**Kick-off: 2 m Cat6 patch cord**

Our network-installer customers need an unshielded Cat6 patch cord with an RJ45 plug at each end, to join switches, servers and patch panels. They change cords live, by hand, in crowded racks, and often draw them backwards through a bundle. Today's cords hook their neighbours and lose their latches.

**Volume and cost:** 1,000,000 cords a year, at a works cost under US$1.20.

**Must fit:** any IEC 60603-7 jack (opening 11.9 × 6.8 mm). The standard fixes the plug's face:
- body 11.68 × 6.60 mm
- eight contacts at 1.02 mm pitch, contact edges 6.02 ±0.13 mm from the latch side
- latch 6.10 mm wide at its shoulders and 3.25 mm behind them
- shoulders 5.89 mm behind the body's front and 2.77 mm above the body; 1.45 mm or less when pressed

**Targets**
- Length 2 m ±50 mm, tip to tip.
- Cat6 to 250 MHz, 100 ohm.
- Power over Ethernet: 57 V, 0.5 A in any conductor, with cords lying in warm bundles. Each contact is rated 2 A.
- Each end, with everything on it, at most 13 mm wide, 18 mm high and 50 mm long.
- Cable-to-plug pull 89 N; latch holds 50 N; 750 matings. These are test values.
- One finger releases it with less than 20 N, without tools.
- Nothing on the end may catch when the cord is pulled backwards.
- Dry indoor use. Cable type CM; the part that carries the contacts UL 94 V-0.
- Packed in a 250 × 200 mm bag, with no bend tighter than four cable diameters.

**Maker:** a cord assembler with its own moulding shop. Long walls under 1 mm do not fill reliably there. Ends are terminated by operators at a bench, with no soldering or curing stations.

The designer's answer:

Positions along the plug are measured back from the body's front. Heights are from the contact face, unless stated otherwise.

## What the jack leaves open

The standard settles the plug's face. I can choose how the wires reach the contacts, how the cable is held, how the latch bends and what covers it. Three loads size these: 89 N on the cable, 50 N on the latch shoulders, and a finger on the release 750 times.

**1. Cable: bought, 24 AWG stranded, four pairs, 5.8 mm PVC jacket, type CM.** Two metres of 24 AWG (0.205 mm²) has 0.0172 × 2 / 0.205 = 0.17 ohm. At 0.5 A in all eight conductors it loses 0.34 W. A slimmer 28 AWG cord (0.081 mm²) would lose 0.85 W, which is worse in a warm bundle. Strands rather than solid wire suit a cord that is moved often.

## Eight wires at 1.02 mm pitch

**2. Two staggered wire rows.** Insulated wires are about 1.0 mm across, and up to 1.05 mm. Holes that pass them overlap at 1.02 mm pitch, so a single row is out. I set the rows at 3.35 and 4.30 mm. Neighbouring wires are then √(1.02² + 0.95²) = 1.39 mm apart, which also lowers crosstalk.

**3. A load bar to bring the wires in.** The pairs stay twisted for the 4.5 mm from the jacket to the bar, and only 8.3 mm of wire runs straight. Feeding eight loose wires directly into a deep housing would need a longer untwisted length and more operator time. The bar is clear V-0 polycarbonate, 8.9 × 3.5 × 4.3 mm, with 0.1 mm of play all round its seat. Its hole pattern is off-centre, so a bar put in the wrong way round misses the channels. One squarer corner shows which way it goes.

**4. Blades that pierce the insulation.** The cords need 16 million joints a year. Soldering at five seconds each would take some 22,000 hours, and the bench has no soldering. Each blade is phosphor bronze, 0.38 mm thick, in a slot 0.01 mm narrower. Three tines pass the wire's centre by 0.2 mm and stand in its 0.6 mm copper core. Two lengths reach the two rows while all contact edges stay at 0.58 mm. The short blades have their shanks in front and the long ones behind, so facing metal is smaller and crosstalk lower. Gold over nickel protects the contact edge against wear.

## Keeping 89 N off the blades

**5. A jacket clamp moulded into the housing.** With nothing holding the jacket, the pull reaches the joints, at 89 / 8 = 11 N each. A separate ferrule would do the job, but adds two million pieces a year against the cost aim. So a wedge hangs in the housing's floor on a strap 1.2 mm long and 0.3 mm thick. The crimp press swings it 50°, which drives its ridge 2 mm into the jacket. The strap's surface strain is 0.15 / (1.2 / 0.873) = 11 %, once. The wedge's heel then rests on the window's rear lip. I estimate 77 N there at full pull: 77 / (6.4 × 0.37) = 33 MPa.

## A latch that cannot hook

**6. The latch is part of the housing.** A metal spring latch could be thinner, but it is another piece to make and fix. The polycarbonate leaf grows from the nose and is about 1.1 mm thick, because our shop cannot reliably fill long walls under 1 mm. To spare its root, it runs round an oval relief in the nose and over a short hollow, where it is 0.84 mm thick. The shoulders lean forward by 0.3 mm, about what pressing swings back. The lever's tip stands 5.5 mm above the housing roof; from 4.7 mm it would land with the shoulders still 1.54 mm up, too high for a pressed latch. The roof keeps it from being bent much further.

**7. A soft hood over the lever's tip.** The bare lever points backwards and would catch. Rigid walls beside it, as high as the tip, would protect it, but a thumb does not fit between them inside 13 mm. So a round 8 mm hood covers the tip and passes the thumb's push to it. Two low wings guard the hood's neck.

**8. Hood and bend relief are one boot, moulded over the plug.** A slip-on boot gripping the housing from outside needs 11.68 + 2 × 1.0 = 13.68 mm, over the 13 mm limit. One that grips only the jacket can slide back and leave the lever bare. The moulded boot is 11.6 mm wide. Its tongue fills the housing up to the load bar, backs the clamp, and keys into the clamp window and two holes in the roof. It is PVC of 85 Shore A (listed in the program as TPE), soft enough for the hood to bend. Four slots from each side let the tail curve with the cable.

## How each piece is made

- **Housing:** injection moulded in clear V-0 polycarbonate, with the clamp open. Blade slots open to the contact face. A rear slide forms the cavity and channels; a side slide forms the space under the latch. Draft is 0.6° on the body's sides and in the cavity, and a pocket cores out the thick floor.
- **Load bar:** injection moulded, parted at its rear face. Each hole is narrowest just inside its coned mouth, so the steel draws out both ways.
- **Blades:** stamped from one strip thickness on a carrier, polished and plated. They are supplied half set in the housing.
- **Boot:** insert moulded between left and right halves, which also form the slots. A top slide forms the trough between the wings. Pins that hold the cable down leave two 1 mm pits.
- **Bought:** cable, and a 2.1 × 70 mm plastic-coated twist tie.

## From reel to bag

1. Cut the cable, strip both ends and trim the separator flush.
2. Order the wires and slide on the load bar, to 4.5 mm from the jacket. Trim the wires 4 mm beyond it.
3. Push on the housing until the jacket meets its stop.
4. Press the blades home and set the clamp in one stroke. Gauge the contact height.
5. Repeat at the other end and test the wire map.
6. Mould both boots.
7. Test, coil in four turns, tie and bag.

## Against the brief

- **Jack interface:** met at rest but for the lean of the shoulders; 11.68 × 6.60 mm body, eight contacts at 1.02 mm pitch, contact edges at 6.02 mm (to be gauged to ±0.13 mm after the crimp), latch 6.10 and 3.25 mm wide, shoulders 2.77 mm above the body. They stand 5.89 mm back at their foot, but 5.59 mm at their top. I drew the lean because upright shoulders would swing back into the catch when pressed, but it departs from the standard and stays open. The foot is 8.38 − 6.60 = 1.78 mm above the body; the catch should reach below that, near the 1.45 mm of a pressed latch, and so bear on the foot. Before release this must be checked in jacks at their limits of size, and the buyer asked whether the lean is allowed.
- **Pressed latch, 1.45 mm:** to be tested; estimate 1.33 mm. A tip 4.7 mm above the roof would lower the shoulders by 2.77 − 1.54 = 1.23 mm before it landed, 0.09 mm too little. From 5.5 mm they come down 1.23 × 5.5 / 4.7 = 1.44 mm.
- **Release under 20 N:** to be tested; estimate 15 N for the full stroke. The lower tip would take 13 N, and 13 × 5.5 / 4.7 = 15.
- **Length:** met; a 2 m cut cable plus 3 mm at each end.
- **End size:** met; 11.68 mm wide, 16.3 mm high, 42.3 mm long.
- **Cat6, 250 MHz:** to be tested.
- **57 V, 0.5 A:** not shown yet. The conductors lose 0.34 W; how warm that makes the middle of a bundle must be worked out against the cable's 75 °C. The insulation between contacts and the pierced joints are to be tested, and the contacts at 2 A.
- **89 N cable pull:** to be tested, including the once-bent strap.
- **50 N on the latch:** to be tested, with a thin margin. I estimate 55 MPa at the 1.65 mm bridge under the relief, against a yield of 62 MPa. This relies on the jack's roof or friction keeping the leaf level; with no roof, friction must reach about 0.23. Should the bridge yield, a shallower relief must thicken it.
- **750 matings:** probably not met, and to be tested. The leaf is thicker than I would like, and its fatigue life is unknown. The higher tip adds a sixth to its strain at full press: I estimate 5 % over the hollow, against about 6 % at yield. Snap-fit guides allow polycarbonate some 4 % once and 2.4 % repeatedly, so I expect cracks. The leaf must bend over a greater length, or be thinner, which our shop cannot yet fill.
- **No snagging:** hood and wings serve it; to be tested in a bundle.
- **Flame:** met for the cable (CM) and the contact carrier (V-0). The boot carries no contacts; soft PVC can be had in V-0, but its grade isn't chosen yet.
- **Pack:** met; the coil with its plugs takes about 200 × 160 mm. Its loops are about 100 mm wide, clear of the 23 mm bend limit.
- **Cost:** not costed; material, moulding and bench time have to be added up against the US$1.20. The one-piece housing, clamp and latch serve it, as does the single crimp stroke.

design.py (build123d, millimetres) builds the pieces and their assembly, and ends with product, the parts list, where each made piece names the folder of its shop programs. Its other words: bodies: what moves as one, the first standing still; joins: how the copies of a body hold; flexible: thin and springy; stops: copies that meet at the end of a range; followers: pushed along until they touch; cables: drawn only; order: each copy with the way it comes from, and how far; show: about six seconds of the product at work; stands: false if it is held, hung or bolted down; set: formed after fitting; in_place: wound, tied or threaded where it sits; limbs: a latch, tab or flap that bends as part of its piece; yearly: how many are made in a year; spec: the ratings, loads, sizes and flows of such a product; tools: tool points with their payload.

FILE: design.py
"""Cat6 unshielded patch cord, 2 m: two crimped RJ45 plugs with overmoulded snagless boots."""
from functools import cache
from math import radians, tan

from build123d import *


# A plug's own frame: x across, y back from the body's front, z from the contact face toward the latch.
DRAFT = 0.6
SLOPE = tan(radians(DRAFT))
LOW = (Align.CENTER, Align.MIN, Align.MIN)

# Mating face: 8P8C (RJ45) plug to IEC 60603-7
PLUG_W, PLUG_H = 11.68, 6.6
PITCH, GROOVE_W, CRIMP_H = 1.02, 0.56, 6.02
LATCH_W, LEVER_W = 6.1, 3.25
STOP_Y, LEDGE_Z = 0.1, PLUG_H - 2.06  # the stop faces stand back by a small ledge only
SHOULDER_Y, SHOULDER_H = 5.89, 2.77
NOSE_Y, TIP_Y = -2.3, 15.5

# Housing
STEP_Y, REAR_Y = 12.5, 21.5
REAR_H, EDGE_R, CHIN_R = 8, 0.5, 0.8
BASE_Z, AXIS_Z = PLUG_H - REAR_H, PLUG_H - REAR_H / 2
GROOVE_L, GROOVE_D, GROOVE_H = 4, 0.85, 3.3
RIB_Z = 0.1  # the ribs between the grooves end short of the contact face
KEY_D, KEY_X, KEY_Y = 1, 2.3, 18.5
CAVITY_W, CAVITY_H, FLOOR_R, ROOF_R, MOUTH = 9.5, 6, 1.5, 1, 0.3  # the cable opening and its chamfer
FUNNEL_W, FUNNEL_H, FUNNEL_Z = 9.3, 5.2, 2.9  # the step up to it stops the jacket
CHANNEL_D, CHANNEL_Y = 1.1, 0.7
LEAD_D, LEAD_L = 1.35, 0.3  # the coned mouths of the channels and of the load bar's holes
POCKET_W, POCKET_Y, POCKET_L, POCKET_D = 8.4, 5.5, 3.5, 0.6  # cores out the floor

# Latch
LEAF_T, BOW_R = 1.05, 36  # the least wall that fills, so the leaf runs on round a relief in the nose
NOSE_R, RELIEF_L, RELIEF_H = 1, 1.2, 0.82  # the relief is a shallow oval, which leaves the nose its strength
RELIEF_Y, RELIEF_Z, ROOT_Z, NOSE_Z = NOSE_Y + LEAF_T + RELIEF_L / 2, PLUG_H, 6.8, 7.75
WAIST_Y, WAIST_Z, WAIST_L, WAIST_H, WAIST_ANGLE = 1.2, 7.12, 1.9, 0.52, 11  # a hollow under the leaf takes strain off its root
RAKE = 0.3  # the shoulders lean forward by as much as they swing back when pressed
RAMP_Y, LEVER_T = 4.4, 1.45
KNEE_Z, TIP_Z = 8.38, 12.1  # along the lever's underside; the tip's height over the roof lets the shoulders clear the catch
BEND_Y, BEND_Z = 1.8, 7.45  # the middle of the leaf's bend

# Jacket clamp
HINGE_Y, HINGE_L, HINGE_T = 14.4, 1.2, 0.3
HINGE_Z = AXIS_Z - CAVITY_H / 2 + (REAR_Y - HINGE_Y) * SLOPE - HINGE_T / 2
CLAMP_W, CLAMP_L, CLAMP_GAP, CRIMP_ANGLE = 6.4, 2.1, 0.4, 50
HEEL_L, HEEL_D, HEEL_LAND = 1.65, 2.55, 0.4
LIP_Y, LIP_Z, LIP_RAMP = HINGE_Y + HINGE_L + CLAMP_L + CLAMP_GAP, -0.85, 0.4  # the window's rear edge

# Wires: T568B from pin 1 at -x, in two staggered rows
WIRES = {"White-orange": "#f3d9c4", "Orange": "#e0702a", "White-green": "#d3ead9", "Blue": "#2c62b0",
         "White-blue": "#d2def0", "Green": "#2f9460", "White-brown": "#e4d8cc", "Brown": "#70452a"}
ROWS = (3.35, 4.3)
PINS = [((pin - 3.5) * PITCH, ROWS[pin % 2]) for pin in range(8)]
WIRE_D, COPPER_D = 1.0, 0.6  # 24 AWG stranded
# Each wire's (x, z) at even steps from the jacket: the pairs stay twisted up to the load bar, and green opens round blue
FAN = [[(-1.6, 3.15), (-2.3, 4), (-3.5, 3.6)], [(-1.6, 2.05), (-2, 2.1), (-2.2, 3.6)],
       [(-0.55, 1.15), (-0.9, 1.5), (-0.8, 2.6)], [(0.55, 4.05), (1, 4.4), (0, 4.8)],
       [(-0.55, 4.05), (-0.7, 3.9), (0, 3.6)], [(0.55, 1.15), (0.9, 1.6), (1.2, 3.7)],
       [(1.6, 3.15), (2, 3.8), (2.4, 3.5)], [(1.6, 2.05), (2.3, 1.9), (3.6, 3.7)]]

# Blades: the short ones have their shank in front and the long ones behind, which lowers crosstalk
BLADE_T, BLADE_GRIP = 0.38, 0.01
BLADE_Y, BLADE_R, SEAT_Z = 0.3, 0.3, 0.95  # a low toe keeps the housing's ribs short
SPANS = {ROWS[0]: (0.8, 2.2, 3.3), ROWS[1]: (2.2, 3.6, 3.6)}  # start and end of the shank, end of the contact edge
TINES, TINE_H, TINE_PAST = 3, 0.6, 0.2  # flat, with no coined bevel
BARB, BARB_Z, BARB_L = 0.1, 1.8, 0.6  # on both edges of the shank

# Load bar: it slips into its seat up to its front face; the wires slide through it, and the boot's melt freezes in the narrow gaps
BAR_W, BAR_H, THROAT_D = 9.1, 3.7, 1.06
BAR_PLAY = 0.1  # all round, off the bar's nominal section, which the seat keeps
BAR_Y0, BAR_Y1, BAR_Z = 4.7, 9, 3.55
BAR_RADII = (1.1, 0.3, 1.1, 1.1)  # one corner is squarer than the rest, so it goes in one way only

# Cable
CABLE_D = 5.8
JACKET_Y = 13.5

# Boot
BOOT_W, COLLAR_Y, COLLAR_W, COLLAR_R = 11.6, 29.5, 11, 0.8
TAIL_Y, TAIL_W, TAIL_H, TAIL_R = 40, 8, 7.6, 1.1
SLOTS, SLOT_W, SLOT_PITCH, SPINE_W = 4, 1, 2.3, 1.5
WING_Y, WING_X, WING_T, WING_H, WING_NOSE = 22.3, 4.2, 1, 3.7, 0.7
HOOD_Y, HOOD_H, HOOD_D, HOOD_T, HOOD_R, CROWN = 18, 6.6, 8, 1.7, 0.4, 0.15
NECK_W, NECK_L = 3.2, 3.7
PIT_D, PIT_X, PIT_Y = 1, 2.3, 24

# Coil tie
TIE_X, TIE_W, TIE_T = -3, 2.1, 0.9
TWIST_L, TWIST_TURNS = 8, 2

PLUGS = [Location((74, -92, 2.1), (0.5, -8.5, 0)), Location((-72.5, -101, 1.3), (2.5, -4.5, -1.5))]
COIL = [
    (74.5, -9, 4.5), (69, 20.5, 6), (50.5, 57, 5.5), (31.5, 71.5, 9.5),
    (TIE_X, 77.5, 15.5), (-27.5, 66, 15), (-47.5, 29.5, 15.5), (-47.5, -8, 15), (-27, -42.5, 13),
    (0, -55, 13), (35, -46, 15.5), (55, -14.5, 14.5), (52, 32, 14.5), (27, 66.5, 7.5),
    (TIE_X, 80, 9.5), (-30, 71, 11.5), (-51, 43.5, 9.5), (-56.5, -9, 10.5), (-34.5, -48, 9),
    (0.5, -61, 9), (34.5, -45, 9.5), (49.5, -9, 13), (45.5, 31.5, 15), (28.5, 60, 13.5),
    (TIE_X, 74, 10.5), (-28, 64.5, 9), (-48.5, 31.5, 9), (-47.5, -16, 8.5), (-27, -48, 4.5),
    (-1.5, -58, 3), (34.5, -44.5, 3.5), (52.5, -9, 3.5), (44, 35, 6), (24.5, 60.5, 7),
    (TIE_X, 75, 4.5), (-30, 67, 3.5), (-50, 28, 3), (-50, -17, 3), (-29.5, -57, 3),
    (-2.5, -71.5, 3), (32.5, -60.5, 4), (57.5, -16.5, 4), (51.5, 38, 3), (30, 70.5, 3),
    (TIE_X, 82.5, 4), (-30, 75.5, 6.5), (-50, 57, 6), (-64, 20, 3.5), (-69, -20, 4),
]


def across(y, z=0):
    """A sketch plane square to the plug's length, facing the front."""
    return Plane((0, y, z), x_dir=(1, 0, 0), z_dir=(0, -1, 0))


def rounded(w, h, radii):
    """A rectangle with a radius of its own at each corner: lower left, lower right, upper right, upper left."""
    with BuildSketch(mode=Mode.PRIVATE) as section:
        Rectangle(w, h)
        for corner, r in zip([(-w, -h, 0), (w, -h, 0), (w, h, 0), (-w, h, 0)], radii):
            fillet(section.vertices().sort_by_distance(Vector(corner) / 2)[0], r)
    return section.sketch


def make_leads(y):
    """Eight cones that lead the wires into their holes, forward from y."""
    with BuildPart(mode=Mode.PRIVATE) as leads, Locations(across(y)), Locations(*PINS):
        Cone(LEAD_D / 2, THROAT_D / 2, LEAD_L, align=(Align.CENTER, Align.CENTER, Align.MIN))
    return leads.part


@cache
def make_cavity():
    """The room in a housing, from the rear: chamfered cable opening, funnel, load bar seat, wire channels."""
    corners = (FLOOR_R, FLOOR_R, ROOF_R, ROOF_R)
    with BuildPart() as cavity:
        with BuildSketch(across(REAR_Y, AXIS_Z)):
            add(rounded(CAVITY_W, CAVITY_H, corners))
        extrude(amount=REAR_Y - JACKET_Y, taper=DRAFT)
        with BuildSketch(across(REAR_Y, AXIS_Z)):
            add(rounded(CAVITY_W + 2 * MOUTH, CAVITY_H + 2 * MOUTH, [r + MOUTH for r in corners]))
        extrude(amount=2 * MOUTH, taper=30)
        with BuildSketch(across(BAR_Y1, BAR_Z)):
            add(rounded(BAR_W, BAR_H, BAR_RADII))
        seat = extrude(amount=BAR_Y1 - BAR_Y0, taper=DRAFT)
        throat = across(JACKET_Y, FUNNEL_Z) * rounded(FUNNEL_W, FUNNEL_H, corners)
        loft([throat.face(), seat.faces().sort_by(Axis.Y)[-1]], ruled=True)
        add(make_leads(BAR_Y0))
        with BuildSketch(across(BAR_Y0)), Locations(*PINS):
            Circle(CHANNEL_D / 2)
        extrude(amount=BAR_Y0 - CHANNEL_Y)
    return cavity.part


@cache
def make_windows():
    """The opening in the housing's floor in which the jacket clamp swings, and two holes in its roof that key the boot."""
    with BuildPart() as windows:
        with BuildSketch(Plane.YZ):
            Polygon((HINGE_Y, BASE_Z), (LIP_Y + LIP_RAMP, BASE_Z), (LIP_Y, LIP_Z), (LIP_Y, AXIS_Z), (HINGE_Y, AXIS_Z), align=None)
        extrude(amount=CLAMP_W / 2 + CLAMP_GAP, both=True)
        with Locations((-KEY_X, KEY_Y, PLUG_H), (KEY_X, KEY_Y, PLUG_H)):
            Cylinder(KEY_D / 2, REAR_H / 4, align=(Align.CENTER, Align.CENTER, Align.MAX))
    return windows.part


def make_clamp(crimped):
    """A wedge on a strap hinge. Crimping swings its ridge into the jacket, and its blunt heel up the ramp and onto the lip."""
    with BuildPart(mode=Mode.PRIVATE) as clamp:
        with BuildSketch(Plane((0, HINGE_Y, HINGE_Z), x_dir=(0, 1, -SLOPE), z_dir=(1, 0, 0))):
            with BuildLine():
                hinge = JernArc((0, 0), (1, 0), HINGE_L / radians(CRIMP_ANGLE), CRIMP_ANGLE) if crimped else Line((0, 0), (HINGE_L, 0))
            trace(line_width=HINGE_T)
            Rectangle(HINGE_T, HINGE_T, align=(Align.MAX, Align.CENTER))  # its root in the floor
            with Locations(Location(hinge @ 1, (0, 0, CRIMP_ANGLE * crimped))):
                Polygon((0, -HINGE_T / 2), (HEEL_L, -HEEL_D), (CLAMP_L, HEEL_LAND - HEEL_D), (CLAMP_L, HINGE_T / 2), (0, HINGE_T / 2), align=None)
        extrude(amount=CLAMP_W / 2, both=True)
    return clamp.part


@cache
def make_latch():
    """From the nose a bowed spring leaf, which lies flat when pressed, rises to the shoulders and goes on as the lever."""
    shoulder = (SHOULDER_Y - RAKE, PLUG_H + SHOULDER_H)
    with BuildPart() as latch:
        with BuildSketch(Plane.YZ) as leaf:
            with BuildLine():
                RadiusArc(shoulder, (NOSE_Y, NOSE_Z), BOW_R)
                Line(shoulder, (SHOULDER_Y, KNEE_Z))
                RadiusArc((SHOULDER_Y, KNEE_Z), (RELIEF_Y, ROOT_Z), BOW_R)
                Polyline((RELIEF_Y, ROOT_Z), (RELIEF_Y, PLUG_H), (STOP_Y, PLUG_H), (STOP_Y, LEDGE_Z), (NOSE_Y, LEDGE_Z), (NOSE_Y, NOSE_Z))
            make_face()
            fillet(leaf.vertices().sort_by_distance((NOSE_Y, NOSE_Z, 0))[0], NOSE_R)
            with Locations((RELIEF_Y, RELIEF_Z)):
                Ellipse(RELIEF_L / 2, RELIEF_H / 2, mode=Mode.SUBTRACT)
            with Locations((WAIST_Y, WAIST_Z)):
                Ellipse(WAIST_L / 2, WAIST_H / 2, rotation=WAIST_ANGLE, mode=Mode.SUBTRACT)
        extrude(amount=LATCH_W / 2, both=True)
        with BuildSketch(Plane.YZ) as lever:
            Polygon((RAMP_Y, KNEE_Z), (SHOULDER_Y, KNEE_Z), (TIP_Y, TIP_Z), (TIP_Y, TIP_Z + LEAF_T), (SHOULDER_Y, KNEE_Z + LEVER_T), align=None)
            fillet(lever.vertices().sort_by(Axis.Y)[-1], EDGE_R)
        extrude(amount=LEVER_W / 2, both=True)
    return latch.part


@cache
def make_plug_housing(crimped=True):
    with BuildPart() as housing:
        # Body: widest at the ledge, with the stop faces above it and a step underneath
        with BuildSketch(across(REAR_Y)) as section:
            with BuildLine():
                Polyline((0, BASE_Z), *[(PLUG_W / 2 - abs(z - LEDGE_Z) * SLOPE, z) for z in (BASE_Z, LEDGE_Z, PLUG_H)], (0, PLUG_H))
                mirror(about=Plane.YZ)
            make_face()
            fillet([v for v in section.vertices() if abs(v.X) > 1 and abs(v.Y - LEDGE_Z) > 1], EDGE_R)
        extrude(amount=REAR_Y)
        with BuildSketch(Plane.YZ) as flank:
            Polygon((LEDGE_Z * SLOPE, 0), (STEP_Y, 0), (STEP_Y, BASE_Z), (REAR_Y, BASE_Z), (REAR_Y, PLUG_H),
                    (STOP_Y, PLUG_H), (STOP_Y, LEDGE_Z), (0, LEDGE_Z), align=None)
            fillet(flank.vertices().sort_by_distance((0, 0, 0))[0], CHIN_R)
        extrude(amount=PLUG_W, both=True, mode=Mode.INTERSECT)

        add([make_cavity(), make_windows()], mode=Mode.SUBTRACT)
        with Locations((0, POCKET_Y, 0)):
            Box(POCKET_W, POCKET_L, POCKET_D, align=LOW, mode=Mode.SUBTRACT)

        # Comb: for each contact a groove for the jack's spring wire, and a stepped, parallel slot that grips the blade and seats its toe
        Box(2 * PINS[-1][0], GROOVE_L, RIB_Z, align=LOW, mode=Mode.SUBTRACT)
        for x, row in PINS:
            front, rear, heel = SPANS[row]
            for length, top in [(GROOVE_L, GROOVE_D), (BLADE_Y, GROOVE_H)]:
                with BuildSketch(), Locations((x, length / 2)):
                    Rectangle(GROOVE_W, length + 2 * top * SLOPE)
                extrude(amount=top, taper=DRAFT, mode=Mode.SUBTRACT)
            for y0, y1, top in [(BLADE_Y, heel, SEAT_Z), (front, rear, row)]:
                with Locations((x, y0, 0)):
                    Box(BLADE_T - BLADE_GRIP, y1 - y0, top, align=LOW, mode=Mode.SUBTRACT)

        add([make_latch(), make_clamp(crimped)])
    return housing.part


def blade_outline(row):
    """Corners (y, z): the contact edge, whose toe seats in the slot, and a barbed shank with tines that pass the wire's middle."""
    front, rear, heel = SPANS[row]
    edge, tips = PLUG_H - CRIMP_H, row + TINE_PAST
    tines = [(rear - (rear - front) * k / (2 * TINES), tips if k % 2 else tips - TINE_H) for k in range(2 * TINES + 1)]
    step = [(heel, SEAT_Z), (rear, SEAT_Z)] if heel > rear else []
    ahead, behind = [[(y, BARB_Z), (y + out, BARB_Z), (y, BARB_Z + BARB_L)] for y, out in ((front, -BARB), (rear, BARB))]
    return [(BLADE_Y, edge), (heel, edge), *step, *behind, *tines, *ahead[::-1], (front, SEAT_Z), (BLADE_Y, SEAT_Z)]


@cache
def make_blade(row):
    with BuildPart() as blade:
        with BuildSketch(Plane.YZ) as outline:
            Polygon(*blade_outline(row), align=None)
            fillet(outline.vertices().group_by(Axis.Y)[0], BLADE_R)
        extrude(amount=BLADE_T / 2, both=True)
    return blade.part


def make_short_blade():
    return make_blade(ROWS[0])


def make_long_blade():
    return make_blade(ROWS[1])


def make_bar_holes():
    """Eight holes that narrow from the wire channels to their throats, just inside the coned mouths."""
    with BuildPart() as holes, Locations(across(BAR_Y1 - LEAD_L)), Locations(*PINS):
        Cone(THROAT_D / 2, CHANNEL_D / 2, BAR_Y1 - BAR_Y0 - LEAD_L, align=(Align.CENTER, Align.CENTER, Align.MIN))
    return holes.part


@cache
def make_load_bar():
    with BuildPart() as bar:
        with BuildSketch(across(BAR_Y1, BAR_Z)):
            add(rounded(BAR_W, BAR_H, BAR_RADII))
            offset(amount=-BAR_PLAY)
        extrude(amount=BAR_Y1 - BAR_Y0, taper=DRAFT)
        add([make_leads(BAR_Y1), make_bar_holes()], mode=Mode.SUBTRACT)
    return bar.part


@cache
def make_strand(pin, d):
    """A round strand that winds from the jacket's end to the load bar, and runs on to the end of its channel."""
    # Both plugs have the same fan; in the cord, green and blue leave the jacket's far end the other way up
    step = (JACKET_Y - BAR_Y1) / len(FAN[pin])
    points = [Vector(x, JACKET_Y - k * step, z) for k, (x, z) in enumerate([*FAN[pin], PINS[pin]])]
    with BuildPart() as strand:
        with BuildLine():
            Spline(*points, tangents=[(0, -1, 0)] * 2, tangent_scalars=(1, 1))
            Line(points[-1], points[-1] - (0, BAR_Y1 - CHANNEL_Y, 0))
        with BuildSketch(Plane(points[0], z_dir=(0, -1, 0))):
            Circle(d / 2)
        sweep()
    return strand.part


@cache
def make_wire(pin):
    """The insulation of a wire's end, pierced by its blade."""
    x, row = PINS[pin]
    return make_strand(pin, WIRE_D) - make_strand(pin, COPPER_D) - Pos(x) * make_blade(row)


@cache
def make_conductors():
    """The copper in the eight wire ends, with the tines standing in it."""
    return Compound([make_strand(pin, COPPER_D) - Pos(x) * make_blade(row) for pin, (x, row) in enumerate(PINS)])


@cache
def make_jacket_end():
    """The cable's straight end, as the clamp dents it."""
    with BuildPart() as end:
        # One solid: the pairs and the cross separator in it are not drawn
        with BuildSketch(across(TAIL_Y, AXIS_Z).rotated((0, 90, 0))):
            Circle(CABLE_D / 2)
        extrude(amount=TAIL_Y - JACKET_Y)
        add(make_clamp(crimped=True), mode=Mode.SUBTRACT)
    return end.solids().sort_by(SortBy.VOLUME)[-1]


def make_cable():
    """The one bought cable, where it lies in the two plugs and boots; RUN is its length between them."""
    return Compound([plug * make_jacket_end() for plug in PLUGS])


@cache
def make_boot_shell():
    """The boot outside the housing, still without its bore."""
    with BuildPart() as shell:
        # Collar and bend relief, slightly crowned above and below
        for y, w, h, r in [(REAR_Y, BOOT_W, REAR_H, COLLAR_R), (COLLAR_Y, COLLAR_W, REAR_H, COLLAR_R), (TAIL_Y, TAIL_W, TAIL_H, TAIL_R)]:
            side = h / 2 - w / 2 * SLOPE
            with BuildSketch(across(y, AXIS_Z)) as section:
                Polygon((0, -h / 2), (w / 2, -side), (w / 2, side), (0, h / 2), (-w / 2, side), (-w / 2, -side), align=None)
                fillet([v for v in section.vertices() if abs(v.X) > 1], r)
        loft(ruled=True)
        fillet(shell.faces().sort_by(Axis.Y)[-1].edges(), HOOD_R)

        # Slots from both sides leave rings on two spines
        with Locations((0, TAIL_Y - SLOT_PITCH * (SLOTS + 1) / 2, AXIS_Z)), GridLocations(PLUG_W + SPINE_W, SLOT_PITCH, 2, SLOTS):
            Box(PLUG_W, SLOT_W, 2 * REAR_H, mode=Mode.SUBTRACT)

        # Guard wings, beside the hood's neck
        with BuildSketch(Plane.YZ.offset(WING_X), Plane.YZ.offset(-WING_X - WING_T)) as wing:
            Polygon((WING_Y, AXIS_Z), (COLLAR_Y, AXIS_Z), (COLLAR_Y, PLUG_H + WING_NOSE), (WING_Y + NECK_L, PLUG_H + WING_H),
                    (WING_Y, PLUG_H + WING_NOSE), align=None)
            fillet(wing.vertices().sort_by(Axis.Y)[-1], WING_T)
        extrude(amount=WING_T)

        # Hood: a round thumb pad over the lever's tip, on an arched neck
        low, high = PLUG_H + HOOD_H, PLUG_H + HOOD_H + HOOD_T
        with BuildSketch(across(HOOD_Y)) as pad:
            with BuildLine():
                under = TangentArc((0, low), (HOOD_D / 2, low + CROWN), tangent=(1, 0))
                over = TangentArc((0, high), (HOOD_D / 2, high - CROWN), tangent=(1, 0))
                Line(under @ 0, over @ 0)
                Line(under @ 1, over @ 1)
            make_face()
            fillet(pad.vertices().group_by(Axis.X)[-1], HOOD_R)
        revolve(axis=Axis((0, HOOD_Y, 0), (0, 0, 1)))
        start, foot = HOOD_Y + HOOD_D / 4, PLUG_H - HOOD_R
        with BuildSketch(Plane.YZ):
            with BuildLine():
                inner = TangentArc((start, low + CROWN), (WING_Y, low + CROWN + start - WING_Y), tangent=(1, 0))
                outer = TangentArc((start, high - CROWN), (WING_Y + NECK_L, high - CROWN + start - WING_Y - NECK_L), tangent=(1, 0))
                Polyline(inner @ 1, (WING_Y, foot), (WING_Y + NECK_L, foot), outer @ 1)
                Line(inner @ 0, outer @ 0)
            make_face()
        extrude(amount=NECK_W / 2, both=True)

        # Pits, left by the pins that hold the cable down in the mould
        with Locations(*[(x, PIT_Y, AXIS_Z + CABLE_D / 4) for x in (-PIT_X, PIT_X)]):
            Cylinder(PIT_D / 2, REAR_H, align=(Align.CENTER, Align.CENTER, Align.MIN), mode=Mode.SUBTRACT)
    return shell.part


@cache
def make_boot():
    with BuildPart() as boot:
        # Tongue: fills the housing up to the load bar, and keys into its windows
        add([make_cavity(), make_windows()])
        split(bisect_by=across(BAR_Y1), keep=Keep.BOTTOM)
        add([make_clamp(crimped=True), *[make_strand(pin, WIRE_D) for pin in range(len(PINS))]], mode=Mode.SUBTRACT)
        add(make_boot_shell())
        add(make_jacket_end(), mode=Mode.SUBTRACT)
    return boot.part

def make_coil_tie():
    top, _, inner, under, outer = [(y, z) for x, y, z in COIL if x == TIE_X]
    with BuildPart() as tie:
        with BuildSketch(Plane.YZ.offset(TIE_X)):
            strands = Polygon(top, inner, under, outer, align=None, mode=Mode.PRIVATE)
            offset(strands, CABLE_D / 2 + TIE_T)
            offset(strands, CABLE_D / 2, mode=Mode.SUBTRACT)
        extrude(amount=TIE_W / 2, both=True)
        fillet(tie.edges().filter_by(Plane.YZ), TIE_T / 3)

        # The two ends, twisted together behind the coil
        knot = Plane((TIE_X, outer[0] + (CABLE_D + TIE_T) / 2, outer[1]), z_dir=(0, 1, 0))
        with BuildSketch(knot, mode=Mode.PRIVATE) as ends, GridLocations(TIE_T, 0, 2, 1):
            Circle(TIE_W / 4)
        add(Solid.extrude_linear_with_rotation(ends.sketch.face(), knot.origin, knot.z_dir * TWIST_L, 360 * TWIST_TURNS))
    return tie.part


if __name__ == "__main__":
    assembly = Compound(children=[
        Location() * make_cable(),  # Cable-1
        *[plug * make_plug_housing() for plug in PLUGS],  # Plug housing
        *[plug * make_boot() for plug in PLUGS],  # Boot
        *[plug * make_load_bar() for plug in PLUGS],  # Load bar
        *[plug * Pos(x) * make_short_blade() for plug in PLUGS for x, _ in PINS[::2]],  # Short blade
        *[plug * Pos(x) * make_long_blade() for plug in PLUGS for x, _ in PINS[1::2]],  # Long blade
        *[plug * make_conductors() for plug in PLUGS],  # Conductors
        *[plug * make_wire(0) for plug in PLUGS],  # White-orange wire
        *[plug * make_wire(1) for plug in PLUGS],  # Orange wire
        *[plug * make_wire(2) for plug in PLUGS],  # White-green wire
        *[plug * make_wire(3) for plug in PLUGS],  # Blue wire
        *[plug * make_wire(4) for plug in PLUGS],  # White-blue wire
        *[plug * make_wire(5) for plug in PLUGS],  # Green wire
        *[plug * make_wire(6) for plug in PLUGS],  # White-brown wire
        *[plug * make_wire(7) for plug in PLUGS],  # Brown wire
        Location() * make_coil_tie(),  # Coil tie-1
    ])


def point(end, *xyz):
    """A point of plug 1 or 2, in the product's frame."""
    return (PLUGS[end - 1] * Pos(*xyz)).position


def way(end, *xyz):
    """A direction of plug 1 or 2, in the product's frame."""
    return point(end, *xyz) - point(end, 0, 0, 0)


def wires(end):
    return [f"{colour} wire-{end}" for colour in WIRES]


def blades(end):
    return [f"{kind} blade-{4 * (end - 1) + k}" for kind in ("Short", "Long") for k in (1, 2, 3, 4)]


ENDS = (1, 2)
GREY = "#bfc0c4 plastic"
CABLE = "Cat6 U/UTP patch cable, 4 pairs 24 AWG stranded, PVC jacket 5.8, CM 75 C, 2 m"
LATCH_TURN, HOOD_TURN = 22, 34

# The cable from boot to boot; each wire runs through it, twisted with its mate, to the same pin of the other plug
RUN = Spline(point(1, 0, TAIL_Y, AXIS_Z), *map(Vector, COIL), point(2, 0, TAIL_Y, AXIS_Z),
             tangents=[way(1, 0, 1, 0), way(2, 0, -1, 0)], tangent_scalars=(1, 1))

product = {
    "name": "Cat6 unshielded patch cord, 2 m",
    "yearly": 1000000,
    "pieces": {
        "Plug housing": {"folder": "plug_housing", "material": "PC V0", "finish": "clear", "set": True},
        "Load bar": {"folder": "load_bar", "material": "PC V0", "finish": "clear"},
        "Short blade": {"folder": "short_blade", "material": "phosphor bronze", "finish": "gold"},
        "Long blade": {"folder": "long_blade", "material": "phosphor bronze", "finish": "gold"},
        "Boot": {"folder": "boot", "material": "TPE", "finish": GREY},
        # Cable, conductors and wires are one cut length; only its ends are solid, and the run between (about 68 g) is under cables
        "Cable": {"bought": CABLE, "material": "PVC", "finish": GREY},
        "Conductors": {"bought": CABLE, "material": "copper", "finish": "copper"},
        **{f"{colour} wire": {"bought": CABLE, "material": "HDPE", "finish": f"{shade} plastic"} for colour, shade in WIRES.items()},
        "Coil tie": {"bought": "twist tie, plastic-coated steel wire, 2.1 x 70", "material": "PVC", "finish": "white plastic", "flexible": True, "grams": 0.3},
    },
    "bodies": {"cord": ["Cable-1"]},
    "cables": [{"d": CABLE_D, "finish": GREY, "through": [["cord", RUN @ (k / 100), RUN % (k / 100)] for k in range(101)]}],
    "joins": [
        *[[blade, f"Plug housing-{n}", "press"] for n in ENDS for blade in blades(n)],  # the barbs bite into the slot's ends
        *[[blade, f"Conductors-{n}", "crimp"] for n in ENDS for blade in blades(n)],  # the tines pierce the strands
        *[[f"Plug housing-{n}", "Cable-1", "crimp"] for n in ENDS],
        *[[f"Boot-{n}", other, "overmould"] for n in ENDS for other in ("Cable-1", f"Plug housing-{n}", f"Load bar-{n}", *wires(n))],
    ],
    "limbs": [  # leaf and neck bend along their length, not at a hinge
        *[{"name": f"latch {n}", "of": f"Plug housing-{n}", "box": [[-LATCH_W, BEND_Y, PLUG_H + 0.2], [LATCH_W, REAR_Y, 3 * PLUG_H]],
           "at": point(n, 0, BEND_Y, BEND_Z), "axis": way(n, -1, 0, 0), "range": [0, LATCH_TURN]} for n in ENDS],
        *[{"name": f"hood {n}", "of": f"Boot-{n}", "box": [[-WING_X + 0.1, STEP_Y, PLUG_H + WING_H], [WING_X - 0.1, COLLAR_Y, 3 * PLUG_H]],
           "at": point(n, 0, WING_Y + NECK_L / 4, PLUG_H + WING_H), "axis": way(n, 1, 0, 0), "range": [0, HOOD_TURN]} for n in ENDS],
    ],
    "stops": [{"joint": f"latch {n}", "at": LATCH_TURN, "between": [f"latch {n}", f"Plug housing-{n}"]} for n in ENDS],
    "followers": [{"joint": f"latch {n}", "between": [f"latch {n}", f"hood {n}"], "toward": -1} for n in ENDS],
    "order": [
        {"put": ["Cable-1", *[copy for n in ENDS for copy in (f"Conductors-{n}", *wires(n))]]},
        *[step for n in ENDS for step in (
            {"put": [f"Load bar-{n}"], "from": way(n, 0, -1, 0), "travel": 15},
            {"put": [f"Plug housing-{n}"], "from": way(n, 0, -1, 0), "travel": 25},
            # The blades come half set in the housing, and the crimp drives them home; here they follow it
            {"put": blades(n), "from": way(n, 0, 0, -1), "travel": 6})],
        *[{"put": [f"Boot-{n}"], "from": way(n, 0, 0, 1), "travel": 15} for n in ENDS],  # not put on but moulded in place
        {"put": ["Coil tie-1"], "in_place": "tied"},
    ],
    "show": [{"move": {f"hood {n}": angle}, "seconds": 1.5} for n in ENDS for angle in (HOOD_TURN, 0)],
    "stands": False,  # in use it hangs between two jacks
    "spec": {
        "mates": [[f"Plug housing-{n}", "RJ45 plug"] for n in ENDS],
        "swap": {"pull": way(1, 0, 1, 0), "grip": "Boot-1", "release": "hood 1", "tools": False},
        "volts": 57,  # Power over Ethernet at its highest; the plug itself is rated 250 V
        "amps": {"Short blade-1": 2, "Long blade-1": 2},
        # The cable's pull-out rating; and the latch's 50 N, together with the push of the jack's roof on it
        "loads": [{"on": "Plug housing-1", "newtons": 89, "way": way(1, 0, -1, 0)},
                  {"on": "Plug housing-1", "newtons": 52, "way": way(1, 0, -1, -0.27), "at": point(1, 0, SHOULDER_Y, KNEE_Z + LEAF_T / 2)}],
    },
}
